**Palletizing robot arm with carton gripper**

**Who needs it**
- Flooring plants and system integrators who order from our catalogue. They stack heavy cartons by hand today, and want one machine that is ready to anchor and connect.
- Integrators also use the arm for turning and loading work with tools of their own.

**What it must do**
- Carry 210 kg, gripper included, at 2,700 mm reach to the wrist. It must hold this load with the tool level and with the tool on edge.
- Pick up four cartons side by side, each about 250 mm wide, 80 kg together. Cartons are 950 to 1,500 mm long, and the length changes between orders.
- Fetch empty pallets of 1,200 × 1,000 mm.
- Build stacks 1,800 mm high, pallet included, 2,000 mm from the robot's centre. Pallets may stand anywhere round it.
- Swing a full load through a quarter turn within 2 s.

**Where it works**
- Dry indoor hall with carton dust. No grease may reach the goods.
- The foot must fit a 1,100 mm square between conveyor legs.
- Total mass at most 2,100 kg, for ordinary hall floors.

**What it connects to**
- Our existing cabinet, which stands apart: 400 V three-phase, 22 kW. The cell supplies 24 V and air at 6 bar.
- Tool face to ISO 9409-1-160-6-M10, so that customers can change tools.

**Safety**
- Arm and cartons must stay up when the electric supply fails.

**Business**
- 300 a year.
- Factory cost at most €45,000, without the cabinet.
- We have machining, fabrication, painting and assembly shops. Regular suppliers cover castings, forgings, mouldings, extrusions, gears, springs, electronics, drives and pneumatics.

## Design

**What the load asks**

The gripper is budgeted at 130 kg, which leaves exactly 80 kg for cartons. With cartons 75 mm high I estimate their common centre at 415 mm beyond the flange, and the flange lies 230 mm from the wrist centre. With the tool on edge the wrist must hold 210 × 9.81 × 0.645 = 1,330 N m, and about 40 N m more for the A6 reducer and the tool flange. That case sizes A4 and A5, since a plumb load asks them for little.

At full reach I estimate 10,900 N m about the shoulder. Each kilogram at the wrist centre adds 9.81 × 2.35 = 23 N m there, so mass matters most far out.

**Six axes on a pedestal**

A four-axis palletizer with a parallelogram is simpler, but it keeps its flange level and can't turn a load on edge. I choose a six-axis arm. The shoulder lies 350 mm out, the link is 1,250 mm long and the forearm 1,100 mm: 2,700 mm together.

The vacuum pads hang 738 mm below the wrist centre. With the gripper level, A5's limit of 125° lets the forearm rise at most 35° above level. At 2,000 mm from the robot's axis the wrist then reaches 1,609 mm above the shoulder. Standing on the floor, with its shoulder at 750 mm, the robot would stack to 750 + 1,609 − 738 = 1,621 mm, which is too low. A 540 mm pedestal raises this limit to 2,161 mm and leaves room to approach from above.

The pedestal is a 610 × 12 mm pipe welded between 25 mm plates with four gussets. The lands for the base are milled after welding, so that welding distortion doesn't tilt the robot. Its floor plate is 980 mm square.

**Holding the shoulder up**

The A2 drive is rated for 5,900 N m, about half of what full reach asks. A larger motor would strain the 22 kW supply and need its own reducer. A gas-loaded hydraulic cylinder helps instead. Its 63 mm bore and 36 mm rod at 210 bar pull with 44 kN. At full reach the lever is 180 mm, which takes off 7,900 N m and leaves about 3,000. With the link upright the pull passes through the axis and gives no moment.

This lets A1, A2 and A3 share one 5.5 kW motor, and A1 and A2 one 251:1 cycloidal reducer. The wrist axes share one 2 kW motor. Buying few types in larger numbers serves the cost aim.

| Axis | Motor × ratio, N m | Rated, N m | Static load, N m |
|---|---|---|---|
| A2 | 28 × 251 = 7,030 | 5,900 | 3,000 at full reach, with counterbalance; about 4,500 with the link upright and the forearm level |
| A3 | 28 × 211 = 5,910 | 5,000 | about 4,500 |
| A5 | 9.5 × 121 × 38/24 = 1,820 | 1,400 | 1,370 |

The reducers' own bearings carry the links. About 600 kg beyond A2 acts 350 mm further out from A1: 10,900 + 600 × 9.81 × 0.35 = 13,000 N m at rest, against the bearings' 20,000. At A2's peak it would be at least 15,000 + 7,900 + 2,100 = 25,000, so the control must limit that torque or the reducer's maker allow it. A separate slewing ring would add cost.

**More than a full turn**

A fixed stop always costs some of the circle. Here the column's buffer pushes a ring that trails 58° each way before it meets a bush in the base, which allows ±185°. At full speed, reach and load I estimate 3.9 kJ. A steel crush tube takes it by folding 56 mm at about 70 kN, and is replaced after a crash.

**Wrist motors behind the elbow**

Three 10 kg motors at the wrist would make a simpler drive train. Moved from the tail to the wrist, they would add 30 × 9.81 × 1.43 = 420 N m to A3, which has only about 500 to spare. So they stand in a row behind the elbow and drive through shafts inside the arm.

A4 has a hollow reducer. The A5 and A6 drives pass through it to bevel gears and two toothed belts in the fork's far cheek. A needle bearing supports the slender A6 shaft right behind its bevel gear. Lip seals and O-rings keep the gear grease away from the cartons.

**Castings for the arm**

The large hollow shapes are sand cast. At 300 a year patterns pay back, while permanent moulds for a link arm about 1.6 m long would be dear. Welded boxes would need much labour and the same machining. Sand casting asks for draft, cores that can be supported and cleared, and stock on the machined faces.

Base and column are ductile iron, as they are stiff and lie near the turning axis. Link arm, arm, wrist root, fork and head are aluminium A356, with main walls of 22 mm in the link arm and 20 mm in the arm.

The M16 screws at A3 pull with about 100 kN each. Directly under a head the alloy would bear 100,000 / 212 = 470 MPa. A 6 mm steel ring spreads this at 45°, to about 140 MPa.

**Gripping cartons of changing length**

Clamping alone would need about 785 / (2 × 0.3) = 1,300 N on the carton ends at a friction of 0.3, before any acceleration. I lift from above with two vacuum bars and use end clamps to steady the layer. With 52 of the 68 cells covered, the bars lift 3 kN at −35 kPa, against a weight of 785 N.

Six separate actuators could place the clamps, bars and pallet yokes. Three toothed belts do it with half as many: each moves a pair of carriers in opposite directions, one on each strand. A 24 V gearmotor pulls with 11.5 N m / 28.6 mm = 400 N. The bridges carry the load, so their gearmotor has twice the ratio.

The frame is slotted aluminium profile, and most plates are laser-cut, welded 5052. In steel these plates would weigh almost three times as much, and that comes straight off the cartons. The vacuum bars need 570 m of section a year, enough for an extrusion die. Their walls are 3 mm, with 9 mm ribs where screws need thread.

**Cables that follow the turns**

The motor harness rolls in a U round A1 under a steel cover, on PET liners. From the column on, the tool's conduit and hoses run outside, where they can be replaced. Beyond the link arm they slide through three rounded guides and draw on a bow behind the elbow as the wrist turns.

**Assembly and service**

Pedestal, base, A1 reducer and column go up first, then A1's motor, the link arm and the counterbalance. Arm, wrist and gripper are built on the bench, and the arm's motors go in once it is up. The wrist belts are tensioned through capped windows after their cover is on. A2's motor comes out through the round window in the column. Each axis has a gauge seat for zeroing.

**Check against the brief**

- **210 kg at 2,700 mm, level and on edge:** not shown yet. On estimated masses no payload is left over, so the gripper's mass and centre must be worked out and weighed, and its plates lightened if it is over budget. A5 has only 2% of its rated torque to spare, and less with the pallet fingers fitted or with cartons more than 75 mm high.
- **Four cartons, 80 kg:** lifting is met, 3 kN against 785 N. The quarter turn pushes them sideways with up to 80 × 2.7 × 14,000 / 3,470 = 870 N; whether friction holds that has to be worked out, and grip on real cartons tested.
- **Carton length:** met, 842 to 1,604 mm. The pushers' lips reach under the ends of cartons up to 74 mm high, and press on the ends of taller ones. They hang 78 mm below the pads, so the clamps must open before a layer is set down.
- **Pallets:** missed as delivered. The yokes' paddles stand 1,306 mm apart across the beams and need fingers made for the pallet. Their mass comes off the 80 kg. So before release the gripper must get fingers for this pallet, and its plates must lose what the fingers weigh; where they can is to be worked out.
- **Stack height:** met. 1,800 mm at 2,000 mm out asks A5 for about 100° of its 125°. Near A5's limit the valve terminal on the gripper must be turned away from the arm.
- **All round:** met, ±185°.
- **Quarter turn:** 1.4 s estimated from 14,000 N m peak, 3,470 kg m² and 86°/s; to be tested.
- **Foot:** missed on one side. The floor plate fits, at 980 mm, but above and beside it the connector boxes and their cables reach about 670 mm from the axis, which is 670 − 550 = 120 mm outside the square. Before release they must move inside it. Beside the pedestal's pipe there are 550 − 305 = 245 mm; whether boxes, plugs and cables fit there, and how the harness then reaches them, has to be worked out.
- **Mass:** met, about 1,825 kg.
- **22 kW:** to be tested. The motor ratings add up to 22.5 kW, so the cabinet must limit simultaneous draw.
- **24 V and air:** not shown. The gripper's feed is laid out for 6.5 A and each gearmotor takes 5.5, so they must run one at a time; the air needed has to be worked out.
- **Tool face:** met, six M10 threads on a 160 mm circle and a 100 mm recess.
- **Dust and grease:** dust is to be tested. Grease is missed: the gripper's greased rails run open above the cartons, so they need dry-running guides or trays before release.
- **Supply failure:** missed once the air runs out, or if the counterbalance has also lost its gas. With the gas in, spring-closed brakes hold the arm and the ejectors stay on without power, but only while air lasts; to be tested. The compressor may stop too, so a reserve of air has to be sized. Without the gas, A2's brake would give 42 × 251 = 10,500 N m against 10,900, before friction. A2 therefore needs a stronger brake before release: 10,900 / 251 = 43 N m would only balance the arm, so the margin above that has to be worked out, and whether the cabinet's 1 A brake output can release such a brake must be checked. A1 and A3 may have to take the same brake to keep the shared motor.
- **€45,000:** not costed. Shared motors and reducers, sand castings, laser-cut plates and three belt drives serve it.

The changes required before release aren't in the model yet: it still has the connector boxes outside the square, the gripper without pallet fingers and with its plates not yet lightened, the weaker A2 brake, open gripper rails and no reserve of air.

These weak spots stay open:

- The A1 harness bends to about 49 mm at worst, where 65 is usual. The elbow and tool conduits are also bent tightly, so all need wider bends, or cables and conduits made for these, and then life tests. A4 and A6 at their ends together are still to be tried.
- The gripper's travels overlap, and its control program must keep them apart.
- With the link level, the forearm folded in and no tool fitted, the counterbalance pulls harder than the arm weighs. A2 must then hold the arm down, and this load has to be worked out against its 5,900 N m, and tested.
- With the gripper on, A5 can't reach −125°, and the gripper must tip up before the elbow folds fully.
- Thick places in the castings may hold voids, so the first ones are X-rayed.

design.py (build123d, millimetres) builds the pieces and their assembly, and ends with product, the parts list, where each made piece names the folder of its shop programs. Part 1 of 8:

FILE: design.py
"""Six-axis robot, 210 kg at 2700 mm, on a pedestal, with a gripper for flooring cartons and pallets."""
import functools
import math
from bisect import bisect
from itertools import accumulate
from typing import NamedTuple

from build123d import *


WAYS = {"+x": (1, 0, 0), "-x": (-1, 0, 0), "+y": (0, 1, 0), "-y": (0, -1, 0), "+z": (0, 0, 1), "-z": (0, 0, -1)}
PITCH = {3: 0.5, 4: 0.7, 5: 0.8, 6: 1, 8: 1.25, 10: 1.5, 12: 1.75, 16: 2, 20: 2.5, 24: 3}
TAP_DRILL = {3: 2.5, 4: 3.3, 5: 4.2, 6: 5, 8: 6.8, 10: 8.5, 12: 10.2, 16: 14, 20: 17.5, 24: 21}
CLEAR = {3: 3.4, 4: 4.5, 5: 5.5, 6: 6.6, 8: 9, 10: 11, 12: 13.5, 16: 17.5, 20: 22, 24: 26}
CAP_HEAD = {3: (5.5, 2.5), 4: (7, 3), 5: (8.5, 4), 6: (10, 5), 8: (13, 6), 10: (16, 8), 12: (18, 10), 16: (24, 14), 20: (30, 17), 24: (36, 19)}  # head, key
SEAL_CONE = (2, 0.75)  # along and across


def facing(way, x=0, y=0, z=0):
    """The plane through a point that looks along an axis; its first axis is y on a face toward x, else x."""
    return Plane((x, y, z), (0, 1, 0) if "x" in way else (1, 0, 0), WAYS[way])


def ring(radius, count, start=0.0):
    return [polar(radius, start + 360 * k / count) for k in range(count)]


def polar(radius, angle):
    return radius * math.cos(math.radians(angle)), radius * math.sin(math.radians(angle))


def grid(us, vs):
    return [(u, v) for u in us for v in vs]


def both(size):
    return -size, size


def stepped(start, outside, inside=(), edge=0.5, cones=()):
    """The profile of a turned piece from z = start: (diameter, to z) in turn, outside and inside, with its edges broken. cones: the corners (diameter, z) that lead a seal on."""
    def chain(steps):
        return [p for (d, z), z0 in zip(steps, [start] + [s[1] for s in steps]) for p in ((d / 2, z0), (d / 2, z))]
    points = [Vector(p) for p in chain(outside) + chain(inside or [(0, outside[-1][1])])[::-1]]
    profile = []
    for before, corner, after in zip(points[-1:] + points, points, points[1:] + points[:1]):
        a, b = corner - before, after - corner
        broken = corner.X > 0 and a.cross(b).Z > 0 and min(a.length, b.length) > 2 * edge
        back, on = (SEAL_CONE[side.X != 0] if corner in [Vector(d / 2, z) for d, z in cones] else edge for side in (a, b))
        profile += [corner - a.normalized() * back, corner + b.normalized() * on] if broken else [corner]
    return [(round(p.X, 3), round(p.Y, 3)) for p in profile]


class Holes(NamedTuple):
    """Like holes that enter one face. kind: through, blind, ream (blind), tap (blind) or tap through. sink: counterbore, across and deep; fine: a fine thread's pitch."""
    face: Plane
    spots: list
    d: float
    depth: float
    kind: str = "through"
    sink: tuple = (0, 0)
    fine: float = 0

    @property
    def pitch(self):
        return self.fine or PITCH[self.d]

    @property
    def drill_d(self):
        """What is drilled ahead of a tap or a reamer."""
        if "tap" in self.kind:
            return self.d - self.fine if self.fine else TAP_DRILL[self.d]
        return round(self.d - (0.2 if self.d <= 13 else 0.5) * ("ream" in self.kind), 1)

    def moved(self, place):
        return self._replace(face=Plane(place * self.face.location))

    def under(self, depth, kind="tap", gap=0):
        """The threads that lie under these clearance holes."""
        size = next(m for m, d in CLEAR.items() if d == self.d)
        return Holes(self.face.offset(-self.depth - gap), self.spots, size, depth, kind)

    def over(self, thick, sink=(0, 0), gap=0):
        """The clearance holes of a wall that lies on these threads."""
        return Holes(self.face.offset(thick + gap), self.spots, CLEAR[self.d], thick, "through", sink)

    def heads(self, *places):
        """Where the screws' heads bear, for each copy of the piece."""
        return [place * self.face.location * Pos(u, v, -self.sink[1]) for place in places for u, v in self.spots]


class Bore(NamedTuple):
    """A round seat that enters a face."""
    face: Plane
    d: float
    depth: float


class Reducer(NamedTuple):
    """A cycloidal reducer. Its carrier's face is z = 0 and its body lies below; flange: depth of its near face, thickness; port_r: where grease goes in and out; pins: dowels in the flange."""
    carrier_r: float
    case_r: float
    flange_r: float
    flange: tuple
    length: float
    pilot: tuple
    input_r: float
    case_screws: tuple
    carrier_screws: tuple
    port_r: float = 0
    pins: tuple = ()

    @property
    def case_holes(self):
        size, spots = self.case_screws
        return Holes(facing("+z", z=-self.flange[0]), spots, CLEAR[size], self.flange[1])

    def pin_holes(self, face, deep, kind="ream"):
        size, spots = self.pins
        return Holes(face, [tuple(face.to_local_coords(Vector(spot)))[:2] for spot in spots], size, deep, kind)

    @property
    def carrier_taps(self):
        size, spots = self.carrier_screws
        return Holes(facing("+z"), spots, size, 2 * size, "tap")

    @property
    def ports(self):
        return oil_port(facing("+z", z=self.pilot[1]), grid([0], both(self.port_r)), self.pilot[1] + self.length - 9)


class Motor(NamedTuple):
    """A servomotor. Its flange is z = 0 and its shaft points down; ends: of the stator, the brake and the resolver."""
    square: float
    spigot: float
    shaft: tuple
    rotor: tuple
    ends: tuple
    holes: Holes


class Belt(NamedTuple):
    """A toothed belt, with its pulleys' teeth and rim. cords: how far they lie over the teeth; groove: width and depth."""
    pitch: float
    width: float
    teeth: int
    rim: float
    cords: float
    groove: tuple

    @property
    def r(self):
        return self.teeth * self.pitch / (2 * math.pi) - self.cords


def oil_port(face, spots, wall):
    """The thread of an oil plug, and the way behind it."""
    return [Holes(face, spots, 10, 10, "tap", fine=1), Holes(face, spots, 7, wall)]


# ---- Axes
PEDESTAL_H = 540
A2_OUT, A2_UP = 350, 750
LINK_L = 1250
ARM_L, ARM_DROP = 1100, 55
FLANGE_OUT = 230
CELL_TURN = -16  # base and gripper stand square to the pallet
POSE = {"A1": 106, "A2": -40, "A3": 73.5, "A4": 0, "A5": 56.5, "A6": CELL_TURN + 90}
RANGE = {"A1": (-185, 185), "A2": (-146, 0), "A3": (-119, 155), "A4": (-350, 350), "A5": (-125, 125), "A6": (-350, 350)}

# ---- Frames of the links: each reaches along its -y, with its hinge along x
FLOOR = Rot(0, 0, CELL_TURN)
BASE = Pos(0, 0, PEDESTAL_H) * FLOOR
COLUMN = Pos(0, 0, PEDESTAL_H)
LINK = COLUMN * Pos(0, -A2_OUT, A2_UP) * Rot(POSE["A2"], 0, 0)
ARM = LINK * Pos(0, -LINK_L, 0) * Rot(POSE["A3"], 0, 0)
WRIST_IN_ARM = Pos(0, -ARM_L, -ARM_DROP)
WRIST = ARM * WRIST_IN_ARM
HEAD = WRIST * Rot(POSE["A5"] - 90, 0, 0)
TOOL = HEAD * Pos(0, 0, -FLANGE_OUT) * Rot(0, 0, CELL_TURN)

# ---- Fits
SLIP = 0.04  # off a spigot's diameter
TIGHT = 0.02  # on a pressed shaft's diameter
SEAT = 0.01  # k5, under inner rings and under hubs, which go on warm; most outer rings slide in H7
PILOT_PLAY = 0.2  # off a reducer's spigot
LEAD_IN = 0.5
SEAL_W, SEAL_GRIP = 7, (0.8, 0.1)  # lip seals: width; what lip and case give, on the diameter
RING_GROOVE, RING_LEAD = (4, 2.4), 1.5  # for an O-ring of 3 mm cord: width and depth, and the chamfer of the bore that it enters
FOAM_GASKET, RUBBER_GASKET = (3, 2), (1, 0.8)  # as cut, and squeezed
DRAFT, ROOF_DRAFT = 0.022, 0.019  # of cast faces and of machining stock, per depth

# ---- Reducers
MAIN_GEAR = Reducer(156, 174, 200, (44, 24), 120, (122, 34), 26, (12, ring(187, 24)), (16, ring(140, 16, 11.25)), 107, (12, [polar(187, a) for a in (7.5, 52.5)]))
A3_GEAR = Reducer(116, 131, 152, (22, 20), 100, (76, 6), 24, (10, ring(141, 30)), (16, ring(96, 12, 15)), 55, (10, [polar(141, a) for a in (174, 222)]))
A4_GEAR = Reducer(93, 104, 122, (42, 15), 100, (52, 5), 20, (8, ring(113, 24, -135)), (10, ring(76, 12, 15)))
A5_GEAR = Reducer(90, 98, 115, (46, 16), 76, (40, -8), 14, (8, ring(106, 18, 10)), (8, ring(80, 20, 9)), 21)
A6_GEAR = Reducer(84, 93, 113, (29, 21), 72, (30, 4), 14, (8, ring(103, 20, 9)), (8, ring(62, 12, 15)), 21)
RATIO = {"A1": 251, "A2": 251, "A3": 211, "A4": 114, "A5": 121, "A6": 100}
A1_FACE, A2_FACE, A3_FACE, A4_FACE, A5_FACE, A6_FACE = 300, 8, -180, 343, 146, -206  # of the carriers, along each axis
A1_AT = facing("+z", z=A1_FACE).location  # in the column, and in the base
A2_AT = facing("+x", A2_FACE).location  # in the link arm
A2_IN_COLUMN = Pos(0, -A2_OUT, A2_UP) * A2_AT
A3_AT = facing("-x", A3_FACE).location  # in the arm
A3_IN_LINK = Pos(0, -LINK_L, 0) * A3_AT
A4_AT = facing("-y", y=A4_FACE).location  # in the wrist
A5_AT = facing("+x", A5_FACE).location  # in the fork, and in the head
A6_AT = facing("-z", z=A6_FACE).location  # in the head
INPUT_STUB, INPUT_BORE, INPUT_COLLAR = 25, 45, (-50, -38)
CASE_RING = 4  # behind its flange, each wrist reducer has an O-ring on its spigot
A6_FLATS = 109  # from the axis to the two flats of that reducer's flange

# ---- Motors
MAIN_MOTOR = Motor(180, 170, (32, 58), (104, 95), (188, 234, 249), Holes(facing("+z", z=14), ring(107.5, 4, 45), CLEAR[12], 14))
WRIST_MOTOR = Motor(134, 110, (20, 40), (74, 60), (138, 178, 192), Holes(facing("+z", z=12), ring(72.5, 4, 45), CLEAR[8], 12))
A3_MOTOR_X = 82
MOTOR_ROW, TAIL_END, MOTOR_PLATE_T = 160, 225, 20
TAIL_HALF, TAIL_SPAN = 72, (-242, 258)
A1_MOTOR_TURN = 180
A1_MOTOR = A1_AT * Pos(0, 0, MAIN_GEAR.pilot[1]) * Rot(0, 0, A1_MOTOR_TURN)
A2_MOTOR = A2_IN_COLUMN * Pos(0, 0, MAIN_GEAR.pilot[1])
A3_MOTOR = facing("+x", A3_MOTOR_X).location
WRIST_MOTORS = {axis: Pos(0, TAIL_END + MOTOR_PLATE_T, side * MOTOR_ROW - ARM_DROP) * facing("+y").location for axis, side in (("A4", 1), ("A5", -1), ("A6", 0))}
PLATE_HOLES = Holes(facing("+y", 0, TAIL_END + MOTOR_PLATE_T, -ARM_DROP), grid(both(52), both(80)) + grid(both(32), both(226)), CLEAR[8], MOTOR_PLATE_T, sink=(15, 9))

# ---- Conduit clamps
CONDUIT_D, DISH_CONDUIT_D, CLAMP_HIGH, HOSES_D, HOSES_HIGH = 45, 49, 38, 24, 79
CLAMP_HOLES = Holes(facing("+z", z=8), grid(both(22), [0]), CLEAR[6], 8)  # the conduit runs along x
GUIDE_EYES, TAIL_EYES = [(76, 0, 46), (44, 0, 112)], [(76, 0, 44), (44, 66, 44)]  # bore and centre of a sliding guide's eyes, for the conduit and for the hoses
LOOP_CLAMP_R, LOOP_CLAMP_W = 26, 20
LOOP_CLAMP_HOLE = Holes(facing("+z", z=2), [(0, -38)], CLEAR[8], 2)

# ---- Base: +x points to the connector boxes
BASE_R, BASE_FLAT, BASE_RIM_Z = 498, 455, 90
BASE_UNDER, BASE_FLOOR = 3, 33
BASE_RIBS, BASE_RIB = [a for a in range(15, 360, 30) if a not in (105, 255)], [(BASE_FLOOR - 2, 272, 14), (215, 206, 10)]  # angles; level, reach and half thickness
FOOT_R = 471
BASE_TOP = A1_FACE - sum(MAIN_GEAR.flange)
HUB_R = 207
BASE_BORE = Bore(facing("+z", z=BASE_TOP), 2 * MAIN_GEAR.case_r, 56)
FOOT_HOLES = Holes(facing("+z", z=BASE_RIM_Z), [polar(FOOT_R, a + b) for a in range(45, 360, 90) for b in both(9)], CLEAR[24], BASE_RIM_Z, sink=(48, 46))
BASE_PINS = Holes(facing("-z", z=BASE_UNDER), grid([0], both(430)), 16, 22, "ream")  # a round and a diamond pin locate it on the pedestal
BASE_PIN_L, BASE_PIN_IN = 40, 20
COVER_R, COVER_Z, COVER_T = (445, 416), (92, 300), 3  # inside, at the bottom and the top
REAR_SPAN, REAR_TURN, COVER_SEAM = 62, -5, 0.2  # degrees: the panel behind the boxes, wide enough for the three grommets, simplified; the rest comes off in two halves
FRONT_SPAN = 180 - REAR_SPAN / 2
REAR_COVER, FRONT_COVERS = Rot(0, 0, REAR_TURN), [Rot(0, 0, REAR_TURN + a) for a in both((REAR_SPAN + FRONT_SPAN) / 2)]
COVER_LEAN = math.degrees(math.atan2(COVER_R[0] - COVER_R[1], COVER_Z[1] - COVER_Z[0]))
COVER_FACE = Pos(COVER_R[0], 0, COVER_Z[0]) * Rot(0, 90 - COVER_LEAN, 0) * Pos(0, 0, COVER_T)  # its x runs down the slope
LINER_Z, LINER_T, LINER_GAP, LINER_SEAM = (125, 292), 6, 0.1, 0.6  # the A1 loop rolls along these liners, and not on the covers' steel
LINER_R = [COVER_R[0] - (z - COVER_Z[0]) * math.tan(math.radians(COVER_LEAN)) - (LINER_T + LINER_GAP) / math.cos(math.radians(COVER_LEAN)) for z in LINER_Z]
COVER_HOLE = Holes(Plane(COVER_FACE), [(-14, 0)], CLEAR[6], COVER_T)
FRONT_HOLES, REAR_HOLES = ([COVER_HOLE.moved(Rot(0, 0, a)) for a in angles] for angles in ((*both(22), *both(64)), both(20)))
COVER_HOLES = [holes.moved(REAR_COVER) for holes in REAR_HOLES] + [holes.moved(at) for at in FRONT_COVERS for holes in FRONT_HOLES]
STRAP, STRAP_T, STRAP_SCREW = ((-200, -140), both(20)), 5, (-160, 11)  # a strap ties each seam at the top
STRAP_HOLES = Holes(facing("+z", z=STRAP_T), grid(STRAP_SCREW[:1], both(STRAP_SCREW[1])), CLEAR[5], STRAP_T)
STRAPS = [REAR_COVER * Rot(0, 0, a) * COVER_FACE for a in (*both(REAR_SPAN / 2), 180)]
FRONT_TAPS, REAR_TAPS = ([STRAP_HOLES._replace(spots=[spot]).under(COVER_T, "tap through").moved(Rot(0, 0, -a) * COVER_FACE) for spot, a in zip(STRAP_HOLES.spots, both(span / 2))] for span in (FRONT_SPAN, REAR_SPAN))
DRUM_R, DRUM_TOP, DRUM_FOOT, DRUM_T = (299, 313), 280, 279, 1.5  # inside: the drum that keeps the harness off the reducer and its stops
DRUM_HOLES = Holes(facing("+z", z=BASE_FLOOR + DRUM_T), ring(287.5, 4), CLEAR[6], DRUM_T)
# The trailing stop is a ring that turns round the reducer's flange. The column's buffer drags its tab on to one of two bushes that are let into the base,
# whose collars hold the ring down. The buffer's 125 kN bend a bush with 430 MPa
STOP_R, STOP_RADII, STOP_T, STOP_PAD_T, STOP_BUSH_D, STOP_BUSH_DEEP = 237, (MAIN_GEAR.flange_r + 0.5, 264, 304), 25, 20, 36, 60
STOP_SPREAD, STOP_TAB = 75, 17  # degrees each way: to its two bushes, and of its tab
STOP_TRAVEL = STOP_SPREAD - STOP_TAB
STOP_TAPS = Holes(facing("+z", z=BASE_TOP - STOP_BUSH_DEEP), [polar(STOP_R, 180 + a) for a in both(STOP_SPREAD)], 16, 32, "tap")
STOP_SEATS = [Bore(facing("+z", x, y, BASE_TOP), STOP_BUSH_D, STOP_BUSH_DEEP) for x, y in STOP_TAPS.spots]
BASE_CLAMP = Rot(0, 0, 90) * Pos(350, 0, BASE_FLOOR) * Rot(0, 0, 90)
BOX_TAPS = Holes(facing("+x", BASE_FLAT - 3), grid((-150, 0, 150), [28]), 10, 19, "tap")

# ---- Column
DISH_R, DISH_T, FOOT_Z, FOOT_TOP = 436, 12, 318, 420
COLUMN_WALL, WELL_R, WELL_TOP, WINDOW_R = 18, 165, 745, 170
HOOD_X = (40, 243)
HOOD_INNER = [(-A2_OUT, A2_UP, 248), (-262, 384, 58), (262, 384, 58), (250, 600, 80)]  # circles y, z, r that the outline wraps
HOOD_OUTER = [(-A2_OUT, A2_UP, 190), (-140, 396, 40), (160, 396, 40), (185, 575, 44)]
HOOD_CROWN = [(0, 0), (0.2, 0.04), (0.4, 0.1), (0.6, 0.2), (0.78, 0.36), (0.92, 0.62), (1, 1)]  # share of the width, share of the fall
NAME_FIELD = (113, 30, 126, 2)  # raised, on the hood: its angle round A2, half width, length and height
FOOT_ROWS = [(FOOT_Z, -334, 334, -215, 340, (2, 3), 40), (375, -331, 331, -213, 337, (2, 3), 40), (405, -318, 318, -204, 322, (2, 3), 40), (FOOT_TOP, -290, 290, -185, 290, (2, 3), 40)]
PIVOT = (440, 700)  # of the counterbalance
PIN_FACE, PIN_D, PIN_DEEP = -225, 45, 65
PIN_FLANGE, PIN_BOSS_R = (100, 15), 56  # the screwed flange takes the pin's moment, its shank the shear
PIN_HOLES = Holes(facing("+z", z=PIN_FLANGE[1]), ring(38, 6), CLEAR[10], PIN_FLANGE[1], sink=(17, 9.5))
HORN = [(*PIVOT, 62), (215, 600, 45), (170, 385, 50), (240, 385, 50)]
COLUMN_BORES = [Bore(Plane(at * Rot(180, 0, 0)), 2 * MAIN_GEAR.pilot[0], MAIN_GEAR.pilot[1]) for at in (A1_AT, A2_IN_COLUMN)] + [Bore(facing("-x", PIN_FACE, *PIVOT), PIN_D, PIN_DEEP)]
COLUMN_LANDS = [Bore(seat.face.offset(-seat.depth), 312, 6) for seat in COLUMN_BORES[:2]]  # faced behind the wall for the screw heads
COLUMN_HOLES = [MAIN_GEAR.carrier_taps.over(MAIN_GEAR.pilot[1]).moved(at) for at in (A1_AT, A2_IN_COLUMN)]
DISH_HOLES = Holes(facing("-z", z=FOOT_Z - DISH_T), [polar(262, a) for a in (-120, -60, 0, 60, 120)], CLEAR[8], DISH_T)
COLUMN_PLUGS = [Holes(facing("+x", 251, y, z), [(0, 0)], 10, 26, "tap through", fine=1) for y, z in ((-70, 630), (70, 605))]  # hoses join them to the A1 reducer's ports
FITTING_H = 16
# The A1 buffer is a block with a mild steel tube at each end. At full speed, reach and load the robot and the rotor bring 3.9 kJ. A tube bears the
# drive's peak of 49 kN, gives at 125 kN at most, and folds at about 70 kN over 56 of the 70 mm that it can. It is renewed after a crash
A1_BUFFER_R, A1_BUFFER_HALF, A1_BUFFER_T = 285, 13.5, 72  # radius, degrees each way, thickness
CRUSH_D, CRUSH_WALL, CRUSH_L, CRUSH_DOWN = 40, 2.5, 100, 50
CRUSH_TURN = 90 + A1_BUFFER_HALF + math.degrees(math.asin(CRUSH_L / 2 / A1_BUFFER_R))  # each lies as a chord
CRUSH_AT = [Plane((*polar(A1_BUFFER_R, side * A1_BUFFER_HALF), CRUSH_DOWN), (0, 0, 1), polar(1, side * CRUSH_TURN)).location for side in both(1)]
A1_BUFFER_HOLES = Holes(facing("+z", z=A1_BUFFER_T), [polar(A1_BUFFER_R, a) for a in (*both(3), *both(9))], CLEAR[16], A1_BUFFER_T, sink=(26, 44))
A1_BUFFER_AT = facing("-z", z=FOOT_Z - DISH_T).location * Rot(0, 0, -90)
# The harness rolls round A1 in an upright U, which has room for a radius of 112. Its upper strand winds on a spool under the dish, whose rim carries it;
# its lower strand lies on the base's floor. The three 13 mm cables lie in the bundle's core
SPOOL, SPOOL_T, SPUN_BEND = [(305.5, 0), (325, 0), (326, 53), (351, 55), (352, 66)], 2, 6  # inside: radius, and depth under its flange
SPOOL_HOLES = Holes(facing("-z", z=FOOT_Z - DISH_T - SPOOL_T), ring(312.5, 6, 30), CLEAR[6], SPOOL_T)
LOOP_CLAMP = Rot(0, 0, 196) * Pos(355, 0, FOOT_Z - DISH_T) * Rot(0, 0, -90) * Rot(180, 0, 0)
DISH_BORE_R = 190
DISH_CLAMPS = [Rot(0, 0, a) * Pos(388, 0, FOOT_Z) * Rot(0, 0, -90) for a in (120, 25, -75)]
LIFT_TAPS = Holes(facing("+x", 254, 60, 495), grid(both(85), both(36)), 16, 20, "tap")  # for the fork-lift pocket
A2_BUFFER = ((206, 244), 52, 76)  # its five screws hold three times the drive's peak, as do A3's
A2_BUFFER_HOLES = Holes(facing("+z", z=76), [polar(221, a) for a in range(-18, 19, 9)], CLEAR[12], 76, sink=(20, 49))
A2_BUFFERS = [facing("-x", HOOD_X[0], -A2_OUT, A2_UP).location * Rot(0, 0, 180 + a) for a in (-27, 113)]  # up from the front

# ---- Link arm: rows along its length, x0 to x1, z0 to z1, fullness
LINK_ROWS = [(0, -335, -70, -200, 200, 3, 0), (130, -372, -78, -199, 199, 3, 0), (300, -405, -122, -192, 192, 3.4, 0), (500, -424, -172, -181, 181, 3.8, 0),
             (750, -412, -188, -168, 168, 3.8, 0), (1000, -360, -188, -157, 157, 3.8, 0), (1130, -315, -187, -153, 153, 3.8, 0), (LINK_L, -258, -186, -149, 149, 3.8, 0)]
LINK_WALL = 22
LINK_FACE = A2_FACE - sum(MAIN_GEAR.flange)
HUB_END, ELBOW_R, ELBOW_END = -368, 157, -268
LINK_PIN = polar(185, 90 - math.degrees(math.atan2(A2_UP - PIVOT[1], A2_OUT + PIVOT[0])))  # in line with the pivot when upright
SCOOP_X = -208
SCOOP = [(300, 150, 60), (300, 330, 60), (-560, 260, 60), (-60, 170, 80)]
LINK_BORES = [Bore(facing("+x", LINK_FACE), 2 * MAIN_GEAR.case_r, 56), Bore(facing("+x", A3_FACE, -LINK_L), 2 * A3_GEAR.pilot[0], 34),
              Bore(facing("-x", PIN_FACE, *LINK_PIN), PIN_D, PIN_DEEP)]
PIN_LAND = Bore(LINK_BORES[2].face.offset(6), PIN_FLANGE[0] + 2, 6)
LINK_LAND = Bore(LINK_BORES[1].face.offset(-34), 222, 4)
LINK_HOLES = A3_GEAR.carrier_taps.over(34).moved(A3_IN_LINK)
CLAMP_RING = (78, 110, 6)  # radii, thickness: spreads the carrier screws' 100 kN each over the light alloy
A3_BUFFER = ((161, 211), 60, 21)
A3_BUFFER_HOLES = Holes(facing("+z", z=21), [polar(186, a) for a in range(-20, 21, 10)], CLEAR[12], 21, sink=(20, 12.5))
A3_BUFFER_AT = facing("+x", A3_FACE, -LINK_L).location
LID_R, LID_T = 138, 4
LID_HOLES = Holes(facing("+z", z=LID_T), ring(128, 6, 30), CLEAR[6], LID_T)
HUB_LID_FLAT = 88  # clears the counterbalance
HUB_LID_HOLES = LID_HOLES._replace(spots=[(u, v) for u, v in LID_HOLES.spots if v > -HUB_LID_FLAT])
HUB_LID, ELBOW_LID = facing("-x", HUB_END).location, facing("-x", ELBOW_END, -LINK_L).location
LINK_PADS = [(-428, -420, 32), (-346, -1064, 32)]  # x, y and half length of the machined pads for the conduits
LINK_CLAMPS = [Pos(x, y) * Rot(lean, 0, 0) * facing("-x").location for (x, y, _), lean in zip(LINK_PADS, (0, 40))]  # for the tool's conduit, and for the motors'
ELBOW_PAD_X, ELBOW_PAD_HALF = (-244, -203), 16  # two pads on the elbow's rim, for a conduit holder: to their corners' centres
ELBOW_TAPS = [Holes(Plane(Pos(sum(ELBOW_PAD_X) / 2, -LINK_L) * Rot(angle, 0, 0)).offset(ELBOW_R + high), [(0, 0)], 8, 16, "tap")
              for angle, high in ((135, 1.5), (163, 8))]  # the first is low, so that the link arm fits the machine's table
LOCK_LUG = ((-175, -145), -150, 170)  # for the transport lock: x, y and its foot
LOCK_TAP = Holes(facing("-y", sum(LOCK_LUG[0]) / 2, LOCK_LUG[1] - 16, LOCK_LUG[2] + 50), [(0, 0)], 12, 32, "tap through")
CORE_HOLE = (20, -850)  # in the flank toward the arm: radius and y

# ---- Arm: rows along y, z0 to z1, x0 to x1, fullness
ROOT_END = 570  # behind the wrist's centre
ARM_FRONT = ROOT_END - ARM_L
ARM_ROWS = [(ARM_FRONT - 12, -176, 66, -121, 121, 2, 0), (-400, -180, 72, -124, 126, 2, 0), (-250, -183, 92, -128, 138, 2.2, 0), (-120, -180, 112, -130, 144, 2.4, 0),
            (-20, -168, 118, -126, 120, 2.4, 0), (60, -148, 108, -105, 80, 2.4, 0), (120, -115, 80, -60, 55, 2.4, 0)]
TAIL = [(-330, -115, 45), (275, -290, 45), (275, 155, 45), (-260, 25, 45)]
ARM_WALL = 20
FEED_RIBS, FEED_RIB_Z = [((40, 115), 92), ((-115, -40), 128)], (-70, -20)  # inside the flanks, from the seats of A3 to the tail's wall, which feeds them in the mould
ARM_FACE = A3_FACE + sum(A3_GEAR.flange)
ARM_BORES = [Bore(facing("-x", ARM_FACE), 2 * A3_GEAR.case_r, 62), Bore(facing("+x", A3_MOTOR_X), MAIN_MOTOR.spigot, 32), Bore(facing("-y", 0, ARM_FRONT, -ARM_DROP), 172, 34)]
ARM_MOTOR_LAND = Bore(ARM_BORES[1].face.offset(4), 244, 4)
ROOT_WALL = 495
ROOT_HOLES = Holes(facing("-y", y=ROOT_WALL), ring(95, 12, 15), CLEAR[10], ROOT_END - ROOT_WALL)
BONDED_SEAL = (10.7, 16, 1.5)  # under these screws' heads, which stand in the grease
ROOT_PLUGS = [Holes(facing(out, 0, 470, z), [(0, 0)], 12, 18, "tap through", fine=1.5) for out, z in zip(("-z", "+z"), both(121.5))]  # for the spur gears and the A4 reducer
ARM_PADS = [facing("+z", 0, -290, 98), facing("+z", 0, 180, 194)]  # for the conduit bracket, and for extra loads
SIGHT_AT = facing("+x", 117, -366, -ARM_DROP)
SIGHT_BORES = [Bore(SIGHT_AT.offset(24), 100, 24), Bore(SIGHT_AT, 70, 26)]  # to see the drive shafts
HAND_HOLE, HAND_CAP_SUNK = Bore(facing("-x", -126, -440, -ARM_DROP), 100, 40), 23  # to couple them
ARM_PLUGS, ARM_PLUG_WAYS = zip(*[oil_port(facing("+x", *at), [(0, 0)], wall) for at, wall in (((119, -275, 35), 52), ((82, -20, -195), 34))])  # vent and drain of the shafts' room
ARM_PAD_TAPS = [Holes(pad, grid(both(30), both(18)), 8, 17, "tap") for pad in ARM_PADS]

# ---- Fork and head
FORK_ROWS = [(0, -116, 178, -80, 80, 6, 0), (110, -126, 180, -84, 84, 6, 0), (200, -128, 160, -89, 89, 5.2, 0), (280, -122, 122, -90, 90, 3, 0), (330, -101, 99, -96, 96, 2.1, 0), (340, -98, 97, -96, 96, 2, 0)]
CHEEK_R, CHEEK_END, FAR_R, FAR_IN, BELT_FACE = 110, 182, 87, -50, -120
THROAT = [(-78, 45), (A5_FACE, 70), 190]  # each flank with its corner radius, and the depth
BELT_FLOOR = -84
CROSS_Y = {"A6": 236, "A5": 300}
BELT_CASE = [(0, 0, FAR_R - 1), (CROSS_Y["A5"], 0, 43)]
BELT_ROOM = [(0, 0, 66), (CROSS_Y["A5"], 0, 36)]
BELT_COVER_T = 25
BELT_COVER_HOLES = Holes(facing("-x", BELT_FACE - BELT_COVER_T), [(-76, 0)] + [(y, side * z) for y, z in ((-20, 73), (90, 65), (165, 56), (228, 47.5)) for side in both(1)], CLEAR[5], BELT_COVER_T, sink=(9.5, 11))
BELT_COVER_PINS = Holes(facing("-x", BELT_FACE), [(40, 71), (140, -59)], 5, 9, "ream")
TRUNNION_D, TRUNNION_NOSE, TRUNNION_FLANGE = 92, 90 - SEAT, (122, 10)
TRUNNION_HOLES = Holes(facing("-x", BELT_FLOOR), ring(53, 6), CLEAR[6], TRUNNION_FLANGE[1], sink=(11, 6.5))
CHEEK_SINK = 12
CHEEK_HOLES = A5_GEAR.carrier_taps.over(CHEEK_END - CHEEK_SINK - A5_FACE).moved(A5_AT)
CAP_HOLES = Holes(facing("+x", CHEEK_END - 1), ring(56, 4, 56.5), CLEAR[5], CHEEK_SINK - 1, sink=(10, 5.5))
GEAR_FLOOR, TIP_BEARING, TIP_CAP = 202.5, 191, 178  # behind the cap a screw draws the core shaft into its bearing, and holds its gear's thrust
FORK_BORES = {"root": Bore(facing("+y", y=A4_FACE), 2 * A4_GEAR.pilot[0], 8), "tip": Bore(facing("+y", y=GEAR_FLOOR), 32 - SEAT, GEAR_FLOOR - TIP_BEARING),
              "sink": Bore(facing("+x", CHEEK_END), 188, CHEEK_SINK),
              "pilot": Bore(facing("+x", CHEEK_END - CHEEK_SINK), 2 * A5_GEAR.pilot[0], CHEEK_END - CHEEK_SINK - A5_FACE),
              "flange": Bore(facing("-x", BELT_FLOOR), TRUNNION_FLANGE[0] + 2, TRUNNION_FLANGE[1]),
              "trunnion": Bore(facing("-x", BELT_FLOOR + TRUNNION_FLANGE[1]), TRUNNION_D, FAR_IN - BELT_FLOOR - TRUNNION_FLANGE[1])}
GEAR_LAND, TIP_RELIEF = Bore(facing("+y", y=GEAR_FLOOR + 4), 62, 4), Bore(facing("+y", y=TIP_BEARING), 26, TIP_BEARING - TIP_CAP + 2)
HEAD_FAR, HEAD_BEARING, HEAD_SEAL_W = FAR_IN + 3, 24, 9  # a lip seal stands outside the bearing
HEAD_SIDE, HEAD_BOTTOM = A5_FACE - sum(A5_GEAR.flange), A6_FACE + sum(A6_GEAR.flange)
HEAD_BORES = {"A5": Bore(facing("+x", HEAD_SIDE), 2 * A5_GEAR.case_r, 16), "A6": Bore(facing("-z", z=HEAD_BOTTOM), 2 * A6_GEAR.case_r, 24),
              "bearing": Bore(facing("-x", HEAD_FAR), 115 - SEAT, -HEAD_FAR - HEAD_BEARING), "shoulder": Bore(facing("-x", -HEAD_BEARING), 106, 5)}
NECK_FACE = 92
NECK_LAND = Bore(facing("-z", z=-NECK_FACE - 4), 56, 4)
BOSS_FACE = 186
FORK_PLUG = Holes(facing("-y", 0, BOSS_FACE, 38), [(0, 0)], 12, GEAR_FLOOR + 3 - BOSS_FACE, "tap through")
FORK_DRAIN = Holes(facing("-z", 30, 262, -91), [(0, 0)], 12, 28, "tap through", fine=1.5)
FAR_TAPS = Holes(Plane(Rot(-62, 0, 0) * facing("-y", -92, -FAR_R).location), grid(both(9), [0]), 6, 10, "tap")  # for a hose holder
A5_FLANGE_ROOM = Bore(facing("+x", HEAD_SIDE + 32), 2 * A5_GEAR.flange_r + 3, 32)
HEAD_PLUGS = [Holes(Plane(Rot(a, 0, 0) * facing("+y", x, 110).location), [(0, 0)], 12, 32, "tap through", fine=1.5) for x, a in ((22, 35), (40, -15))]  # grease in and out
RATING_FIELD = ((-27, 43), (228, 254), 86)  # sunk in the top of the fork: x, y, level

# ---- Wrist gearing. A cross shaft's z runs outward from the apex of its bevel pair. At their peaks A5 takes 35 N m and A6 26 N m into their reducers.
# The gears run in fluid grease. Lip seals on every shaft that leaves a gear room, and O-rings at the reducers, keep it in; the bearings are sealed (2RS)
BEARINGS = {"6002": (15, 32, 9), "6004": (20, 42, 12), "6005": (25, 47, 12), "6205": (25, 52, 15), "61818": (90, 115, 13), "SL04 5009": (45, 75, 40)}
CIRCLIPS = {32: (1.2, 33.7, 1.3), 42: (1.75, 44.5, 1.85), 47: (1.75, 49.5, 1.85)}  # thickness, groove, its width
TIP_GROOVE = Bore(facing("+y", y=TIP_BEARING + 9 + CIRCLIPS[32][2]), *CIRCLIPS[32][1:])
BEVEL_MODULE, BEVEL_TEETH, BEVEL_FACE, BEVEL_FRONT, BEVEL_BACK = 2.5, 24, 11, 24, 48
CROSS_BEARING, NECK_BEARING, CROSS_SEAL, CROSS_COLLAR = 55, 75, 76, 25
NOSE, NOSE_SEAL = BEVEL_FRONT - 4, (21, 3)  # a hollow shaft's end, and its seal on the shaft within
# A needle bearing, HK1512, in the A5 tube's nose ahead of its seal, carries the A6 core shaft behind its bevel gear
NEEDLE_BEARING_BORE = 15  # shaft diameter, inside the needles
NEEDLE_BEARING_OD = 21  # outside diameter, once pressed in
NEEDLE_BEARING_L = 12  # width
NEEDLE_BEARING_NEEDLE = 2  # needle diameter
NEEDLE_BEARING_N = 20  # needles
NEEDLE_BEARING_WALL = 1.0  # cup wall
TUBE_NOSE_SEAL = CROSS_Y["A5"] + NOSE
NEEDLE_AT = TUBE_NOSE_SEAL - NEEDLE_BEARING_L - LEAD_IN
NEEDLE_SEAT, NEEDLE_JOURNAL = NEEDLE_BEARING_OD - TIGHT, NEEDLE_BEARING_BORE - SEAT  # N6; h6
JOURNAL = (NEEDLE_AT - 6, TUBE_NOSE_SEAL + 8)  # the core shaft is hard from here to there, under needles and seal
BELTS = {"A6": Belt(8, 12, 25, 18, 0.8, (4.4, 3.2)), "A5": Belt(8, 21, 24, 24, 0.8, (4.4, 3.2))}  # they carry some 28 and 51 N m at full speed
PULLEY_AT = {"A6": 86, "A5": 105}
PULLEY_END = PULLEY_AT["A5"] + BELTS["A5"].rim
CROSS = {axis: facing("-x", y=y).location for axis, y in CROSS_Y.items()}
ALONG_A5, ALONG_A4, ALONG_A6 = facing("-x").location, facing("+y").location, facing("-z").location
ROLLER_R, ROLLER_THROW, ROLLER_BOSS_R = 25, 8, 12  # eccentric tension rollers, each on a screw of its own, drawn at the slack end of their setting
ROLLER_SEATS = {"A6": (176, -BELT_FLOOR, 20), "A5": (88, 102, 27)}  # y, level, width
ROLLER_AT = {axis: ALONG_A5 * Pos(y, BELTS[axis].r - ROLLER_R, level) * Rot(0, 0, 45) for axis, (y, level, _) in ROLLER_SEATS.items()}
ROLLER_HOLES = {axis: Holes(facing("+z", z=wide), [(ROLLER_THROW, 0)], CLEAR[8], wide, sink=(14, wide - 12)) for axis, (_, _, wide) in ROLLER_SEATS.items()}
ROLLER_TAPS = [ROLLER_HOLES[axis].under(14).moved(at) for axis, at in ROLLER_AT.items()]

ROLLER_BOSS = ROLLER_AT["A5"] * Pos(ROLLER_THROW, 0)
ROLLER_CAP = (72, 9)  # the cover holds the shafts, so it goes on first: each roller is fitted and set, and its belt plucked, through a capped window
ROLLER_WINDOWS = [Bore(facing("-x", BELT_FACE - BELT_COVER_T, y), ROLLER_CAP[0], 16) for y, _, _ in ROLLER_SEATS.values()]
SPUR_MODULE, WHEEL_TEETH, PINION_TEETH, SPUR_W, BACKLASH = 2, 38, 24, 20, 0.12
SPUR_APART = SPUR_MODULE * (WHEEL_TEETH + PINION_TEETH) / 2
SPUR_AT = {"A4": 446, "A5": 472}
PINION_BEARINGS, PINION_SEAL = (ROOT_WALL, 556), 545  # at the motor's 9.5 N m the A4 pinion's 6205 takes 750 N, for 42,000 h at full speed; the 6004 behind it locates the shaft
PINION_GROOVE = (19, PINION_BEARINGS[1] + 12, PINION_BEARINGS[1] + 13.3)
JOINT_HALF, JOINT_BORE = 45, 29  # universal joints: centre to the hub's end, depth of the bore
FRONT_JOINT, REAR_JOINT = 622, ARM_L + TAIL_END + MOTOR_PLATE_T - 58
KEY_SECTIONS = {15: (5, 5, 3, 2.3), 16: (5, 5, 3, 2.3), 20: (6, 6, 3.5, 2.8), 25: (8, 5, 3.1, 2), 32: (10, 8, 5, 3.3), 40: (12, 6, 3.9, 2.2)}  # DIN 6885, low form on hollow shafts: width, height, depth in shaft and in hub
KEYS = {"Cardan key": (20, 22), "Plug-in key": (20, 22), "Pinion key": (20, 22), "Core key": (20, 22), "Cross key": (20, 22), "Pulley key": (20, 40),
        "Coupling key": (15, 28), "Through key": (15, 40), "Tube key": (25, 22), "Sleeve key": (25, 22), "Wheel key": (25, 18)}  # shaft, length
HUBS = {"Universal joint yoke": (20, 18, -31), "Front coupling": (15, 12.5, 601), "Rear coupling": (20, 17, 1287.5)}  # bore, outside radius, place of the set screw that faces the key
HUB_TAPS = {name: Holes(facing("-x", -r, 0, z), [(0, 0)], 5, r - d / 2, "tap through") for name, (d, r, z) in HUBS.items()}

# ---- Tool flange ISO 9409-1-160-6-M10
FLANGE_R, FLANGE_T, FLANGE_RECESS = 100, FLANGE_OUT + A6_FACE, (100, 8)
FLANGE_TAPS = Holes(facing("-z"), ring(80, 6, 30), 10, FLANGE_T, "tap through")
FLANGE_PIN = Holes(facing("-z"), [(80, 0)], 10, 12, "ream")
A6_IN_TOOL = facing("-z", z=FLANGE_T).location
FLANGE_HOLES = A6_GEAR.carrier_taps.over(FLANGE_T, (15, 9)).moved(A6_IN_TOOL)

# ---- Turned pieces: profiles, and keyways as (key, middle)
CARDAN_L = math.hypot(REAR_JOINT - FRONT_JOINT, MOTOR_ROW - SPUR_APART)
CARDAN_TILT = math.degrees(math.asin((MOTOR_ROW - SPUR_APART) / CARDAN_L))
SIDES = {"A4": 1, "A5": -1}
PINION_AT = {axis: Pos(0, 0, side * SPUR_APART) * ALONG_A4 for axis, side in SIDES.items()}
CARDAN_AT = {axis: Pos(0, FRONT_JOINT, side * SPUR_APART) * Rot(side * CARDAN_TILT, 0, 0) * ALONG_A4 for axis, side in SIDES.items()}
HALF_TOOTH = Rot(0, 0, 180 / BEVEL_TEETH)
ROOT_FRONT = A4_FACE + sum(A4_GEAR.flange)
ROOT_BACK = ROOT_END + 5
SLEEVE_BEARINGS, TUBE_BEARINGS, COVER_BEARING = (48, 69), (CROSS_Y["A5"] + BEVEL_BACK, ROOT_WALL + 4), 130
SLEEVE_COLLAR, SLEEVE_SEAL, TUBE_SEAL, TUBE_END = 30, SLEEVE_BEARINGS[0] + 12.5, TUBE_BEARINGS[1] + 14, TUBE_BEARINGS[1] + 26
WHEEL_GAP = TUBE_BEARINGS[1] - SPUR_AT["A5"] - SPUR_W
PULLEYS = {"Pulley": ("A6", 20, PULLEY_AT["A6"], PULLEY_END, False), "Wide pulley": ("A5", 20, PULLEY_AT["A6"], PULLEY_END, False),  # belt, bore, the hub's ends, flanged
           "Plain pulley": ("A5", 20, PULLEY_AT["A5"], PULLEY_END, True), "Hollow pulley": ("A6", 25, SLEEVE_BEARINGS[1] + 12, PULLEY_AT["A6"] + BELTS["A6"].rim, True)}
SLEEVE_END = PULLEYS["Hollow pulley"][3]
SLEEVE_GROOVE = Bore(Plane(ALONG_A5).offset(SLEEVE_BEARINGS[0]), *CIRCLIPS[47][1:])
D15, D20, D25 = 15 + SEAT, 20 + SEAT, 25 + SEAT
A5_WHEEL_BORE = 25 - TIGHT  # P6; it goes on warm
PINION_D, WHEEL_D = SPUR_MODULE * (PINION_TEETH + 2), SPUR_MODULE * (WHEEL_TEETH + 2)
PROFILES = {
    "Wrist root": stepped(ROOT_FRONT, [(243, ROOT_END), (172 - PILOT_PLAY, ROOT_BACK)], [(2 * A4_GEAR.case_r, ROOT_WALL), (47, TUBE_SEAL + SEAL_W), (42, ROOT_BACK)], 1, [(2 * A4_GEAR.case_r, ROOT_FRONT)]),
    "Tool flange": stepped(0, [(2 * FLANGE_R, FLANGE_T)], [FLANGE_RECESS, (2 * A6_GEAR.pilot[0], FLANGE_T)], 1),
    "Cheek cap": stepped(A5_FACE - 6, [(2 * A5_GEAR.pilot[0] - SLIP, CHEEK_END - CHEEK_SINK), (140, CHEEK_END - 1), (84, CHEEK_END + 3)], [(60, 165), (0, CHEEK_END + 3)], 1),
    "Trunnion": stepped(HEAD_BEARING - 2, [(TRUNNION_NOSE, 1 - HEAD_FAR), (TRUNNION_D - 0.01, -BELT_FLOOR - TRUNNION_FLANGE[1]), (TRUNNION_FLANGE[0], -BELT_FLOOR)], [(80, 40), (47, 81), (40, -BELT_FLOOR)],
                        cones=[(TRUNNION_NOSE, HEAD_BEARING - 2)]),
    "Short cross shaft": stepped(BEVEL_FRONT, [(D20, CROSS_BEARING + 12), (CROSS_COLLAR, NECK_BEARING), (D20, NECK_BEARING + 13), (15 - SLIP, 140)]),
    "Long cross shaft": stepped(BEVEL_FRONT, [(D20, CROSS_BEARING + 12), (CROSS_COLLAR, PULLEY_AT["A6"]), (D20, COVER_BEARING + 12)]),
    "Bevel spacer": stepped(BEVEL_BACK, [(26, CROSS_BEARING)], [(20.2, CROSS_BEARING)]),  # takes the gear's thrust; its length sets the mesh
    "A6 sleeve": stepped(NOSE, [(D25, SLEEVE_BEARINGS[0] + 12), (SLEEVE_COLLAR, SLEEVE_BEARINGS[1]), (D25, SLEEVE_END)], [(NOSE_SEAL[0], NOSE + NOSE_SEAL[1]), (16, SLEEVE_END)],
                         cones=[(SLEEVE_COLLAR, SLEEVE_BEARINGS[1])]),
    "A5 through shaft": stepped(-89.5, [(15 - SLIP, PULLEY_AT["A5"]), (D20, COVER_BEARING + 12)]),
    "A6 core shaft": stepped(TIP_BEARING + 0.5, [(D15, TIP_BEARING + 9), (D20, CROSS_Y["A6"] + BEVEL_BACK), (24, CROSS_Y["A6"] + CROSS_BEARING), (NEEDLE_JOURNAL, JOURNAL[1]), (15 - SLIP, 584)]),
    "A5 tube shaft": stepped(NEEDLE_AT - LEAD_IN, [(D25, TUBE_BEARINGS[0] + 12), (28, SPUR_AT["A5"]), (D25, TUBE_END)], [(NEEDLE_SEAT, TUBE_NOSE_SEAL + NOSE_SEAL[1]), (16, TUBE_END)], cones=[(D25, TUBE_END)]),
    "Front coupling": stepped(552, [(D25, 616)], [(15, 616)]),
    "Rear coupling": stepped(1274, [(34, 1332)], [(20, 1332)]),
    "Plug-in shaft": stepped(586, [(15 - SLIP, 616), (22, 1274), (20 - SLIP, 1301)]),
    "Cardan shaft": stepped(18, [(20 - SLIP, JOINT_HALF), (22, round(CARDAN_L, 1) - JOINT_HALF), (20 - SLIP, round(CARDAN_L, 1) - 18)]),
    **{f"{axis} pinion": stepped(at - 1, [(PINION_D, at + SPUR_W + 1), (32, PINION_BEARINGS[0]), (D25, PINION_BEARINGS[0] + 16), (25 - SLIP, PINION_BEARINGS[1]), (D20, ROOT_END + 3), (20 - SLIP, 604)],
                                 cones=[(25 - SLIP, PINION_BEARINGS[1])]) for axis, at in SPUR_AT.items()},
    "A4 wheel": stepped(0, [(WHEEL_D, SPUR_W)], [(2 * A4_GEAR.input_r, SPUR_W)]),
    "A5 wheel": stepped(0, [(WHEEL_D, SPUR_W)], [(A5_WHEEL_BORE, SPUR_W)]),
    "Stop bush": stepped(-STOP_BUSH_DEEP, [(STOP_BUSH_D - SLIP, STOP_T + 1), (42, STOP_T + 6)], [(16.5, STOP_T + 6)]),
    "Wheel spacer": stepped(0, [(30, WHEEL_GAP)], [(25.2, WHEEL_GAP)]),
    "Bearing spacer": stepped(0, [(24.5, 8)], [(20.5, 8)]),
    "Sight cover": stepped(-8, [(70.1, 0), (92, 3)], [(64, -1), (0, 3)]),
}
BEVEL_KEY = (BEVEL_FRONT + BEVEL_BACK) / 2
PULLEY_KEY = {name: (z0 + z1) / 2 for name, (_, _, z0, z1, _) in PULLEYS.items()}
KEYWAYS = {
    "Short cross shaft": [("Cross key", BEVEL_KEY), ("Coupling key", 124)],
    "Long cross shaft": [("Cross key", BEVEL_KEY), ("Pulley key", PULLEY_KEY["Pulley"])],
    "A6 sleeve": [("Sleeve key", BEVEL_KEY), ("Wheel key", PULLEY_KEY["Hollow pulley"] + 1.5)],
    "A5 through shaft": [("Through key", -67), ("Cross key", PULLEY_KEY["Plain pulley"] + 0.5)],
    "A6 core shaft": [("Core key", CROSS_Y["A6"] + BEVEL_KEY), ("Coupling key", 568)],
    "A5 tube shaft": [("Tube key", CROSS_Y["A5"] + BEVEL_KEY), ("Wheel key", SPUR_AT["A5"] + SPUR_W / 2)],
    "Plug-in shaft": [("Coupling key", HUBS["Front coupling"][2]), ("Plug-in key", HUBS["Rear coupling"][2])],
    "Cardan shaft": [("Cardan key", 31), ("Cardan key", round(CARDAN_L) - 31)],
    "A4 pinion": [("Pinion key", 591)],
    "A5 pinion": [("Pinion key", 591)],
}
PINION_WAYS = Holes(facing("+y", y=ROOT_BACK), grid([0], both(SPUR_APART)), 30, ROOT_BACK - ROOT_WALL)
PINION_SEATS = [Bore(facing("-y", 0, ROOT_WALL, z), 52, 16) for z in both(SPUR_APART)]
ROOT_SEATS = [(Bore(Plane(at).offset(ROOT_BACK), 42, ROOT_BACK - PINION_BEARINGS[1]), Bore(Plane(at).offset(PINION_BEARINGS[1]), 35, PINION_BEARINGS[1] - PINION_SEAL),
               Bore(Plane(at).offset(PINION_BEARINGS[1] + 12 + CIRCLIPS[42][2]), *CIRCLIPS[42][1:])) for at in PINION_AT.values()]
ROOT_CENTRE = Bore(facing("+y", y=ROOT_BACK), 47, ROOT_BACK - PINION_BEARINGS[1] + 5)
ROOT_POCKET, ROOT_POCKET_DEEP = [(42, -52, 10), (64, -20, 10), (64, 20, 10), (42, 52, 10)], 56  # two, cast in the back, beside the bearings
PINION_ROOM = [(0, ROOT_WALL - 4), (23, ROOT_WALL - 4), (21, PINION_SEAL - 5), (0, PINION_SEAL - 5)]  # cored, between front bearing and seal
ROOT_FUNNELS, ROOT_FUNNEL = [ROOT_CENTRE.face, facing("-y", y=ROOT_WALL)], 2.5  # lead the bearings of the wrist and of the plug-in shaft in
COVER_SEATS = [(Bore(facing("+x", -COVER_BEARING, y), 42, 12), Bore(facing("+x", -COVER_BEARING - 12, y), 36, 1)) for y in (*CROSS_Y.values(), 0)]
MOTOR_SEATS = [Bore(Plane(at), WRIST_MOTOR.spigot, MOTOR_PLATE_T) for at in WRIST_MOTORS.values()]

# ---- Stop dogs, on the reducers' flanges: radii, the finger's half angle, its direction, thickness. They carry the zero marks,
# so a hardened dowel and a diamond pin fix each to its flange, and with the screws hold it at the drive's peak
A2_DOG, A2_DOG_SCREWS = ((175, 199, 244), 9, 30, 25), range(5)
A3_DOG, A3_DOG_SCREWS = ((131.5, 157, 208), 9, 198, 20), range(14, 20)
A2_DOWEL, A3_DOWEL = (MAIN_GEAR.pins[0], 40, 2.5), (A3_GEAR.pins[0], 30, 2)  # across, long, lead: they stand in the case's flange, and the dog's blind holes shut them in
DOG_PIN_PLAY = 0.06  # lets the distance between dowel and diamond pin stray 0.16 each way

# ---- Mastering: a dial gauge goes on each axis's cartridge, whose probe drops into a notch at these angles
MASTERING = {"A1": 0, "A2": -90, "A3": 110, "A4": 30, "A5": 0, "A6": 0}
PROBE_L, GAUGE_OFF, GAUGE_SEAT, POST_H, NOTCH_D = 28, 30, 11.5, 40, 8  # GAUGE_OFF: from a cartridge's seat to its notch
A1_GAUGE, A2_NOTCH, A3_NOTCH = (240, 165), polar(215, A2_DOG[2]), polar(176, A3_DOG[2])
POST_SCREWS = {"A4": 1, "A5": 4}  # the case screws that a notch post stands in for
POST_TAPS = {"A1": Holes(facing("+z", z=FOOT_Z - GAUGE_OFF - POST_H), [polar(A1_GAUGE[0], A1_GAUGE[1] + MASTERING["A1"] - POSE["A1"] - CELL_TURN)], 8, 32, "tap"),
             "A2": Holes(facing("+z", z=A2_DOG[3]), [A2_NOTCH], 8, A2_DOG[3], "tap through")}
A2_GAUGE = (Pos(0, -A2_OUT, A2_UP) * Rot(MASTERING["A2"], 0, 0) * A2_AT * Pos(A2_NOTCH)).position
A3_GAUGE = (Pos(0, -LINK_L) * Rot(MASTERING["A3"], 0, 0) * A3_AT * A3_GEAR.case_holes.face.location * Pos(*A3_NOTCH, A3_DOG[3] + GAUGE_OFF)).position
A4_GAUGE, A5_GAUGE = ((gear.case_holes.heads(at)[POST_SCREWS[axis]] * Pos(0, 0, POST_H + GAUGE_OFF)).position
                      for axis, gear, at in (("A4", A4_GEAR, Rot(0, -MASTERING["A4"], 0) * A4_AT), ("A5", A5_GEAR, Rot(MASTERING["A5"] - 90, 0, 0) * A5_AT)))
A6_GAUGE = Vector(A6_GEAR.carrier_r + GAUGE_OFF, 0, -145.5)
GAUGE_TAPS = {axis: Holes(facing(out, *at), [(0, 0)], 8, wall, "tap through") for axis, out, at, wall in (
    ("A1", "+z", (*polar(*A1_GAUGE), FOOT_Z), DISH_T), ("A2", "+x", (HOOD_X[0] + COLUMN_WALL, A2_GAUGE.Y, A2_GAUGE.Z), COLUMN_WALL), ("A3", "-x", A3_GAUGE, A3_FACE - A3_GAUGE.X),
    ("A4", "-y", A4_GAUGE, A4_FACE - A4_GAUGE.Y), ("A5", "+x", A5_GAUGE, A5_GAUGE.X - A5_FACE), ("A6", "+x", A6_GAUGE, A6_GAUGE.X - A6_GEAR.case_r))}
GAUGE_LANDS = {axis: Bore(GAUGE_TAPS[axis].face.offset(deep), 28, deep) for axis, deep in (("A3", 6), ("A5", CHEEK_SINK + 1))}
A6_PROBE = Plane(A6_AT.inverse() * GAUGE_TAPS["A6"].face.location)  # in the reducer, whose carrier has the notch
PROFILES["Notch post"] = stepped(-30, [(8, 0), (13, POST_H)])
POST_RELIEF = (6.4, -3, 0)

# ---- Counterbalance: z runs from the pivot to the link arm's pin. 63 bore, 36 rod and 210 bar give 44 kN, which take 7900 N m off A2 at full reach.
# Piston and eye are screwed to the rod with thread lock
BALANCE_X = -262
EYE_R, EYE_W, BLOCK_HALF = 52, 40, 45
PIVOT_AT, PIN_AT = COLUMN * facing("-x", PIN_FACE, *PIVOT).location, LINK * facing("-x", PIN_FACE, *LINK_PIN).location
BALANCE_L = (PIN_AT.position - PIVOT_AT.position).length
BALANCE = Plane(PIVOT_AT.position + (BALANCE_X - PIN_FACE, 0, 0), (1, 0, 0), PIN_AT.position - PIVOT_AT.position).location
BALANCE_ROD = BALANCE * Pos(0, 0, BALANCE_L)
BARREL_Z, REAR_BLOCK, HEAD_BLOCK = (78, 350), (56, 84), (344, 400)
ROD_Z, EYE_SHANK = (-494, -90), 26
PISTON_THREAD, PISTON_FLOOR, PISTON_L = 24, 30, 44  # from its back; beyond the floor it is bored for the rod's ground end
ACCUMULATOR_OUT = 102
HEAD_OUTLINE = [(0, -ACCUMULATOR_OUT, 24), (33, -36, 12), (33, 36, 12), (0, ACCUMULATOR_OUT, 24), (-33, 36, 12), (-33, -36, 12)]
TIE_HOLES = Holes(facing("+z", z=HEAD_BLOCK[1]), grid(both(34), both(34)), CLEAR[12], HEAD_BLOCK[1] - HEAD_BLOCK[0])
PORT_TAPS = Holes(facing("-z", z=HEAD_BLOCK[0]), grid([0], both(ACCUMULATOR_OUT)), 20, 22, "tap", fine=1.5)
GALLERY_Z, GALLERY_OUT = 372, 123
GALLERY_TAPS = [Holes(facing(way, 0, side * GALLERY_OUT, GALLERY_Z), [(0, 0)], 12, 14, "tap", fine=1.5) for way, side in (("+y", 1), ("-y", -1))]
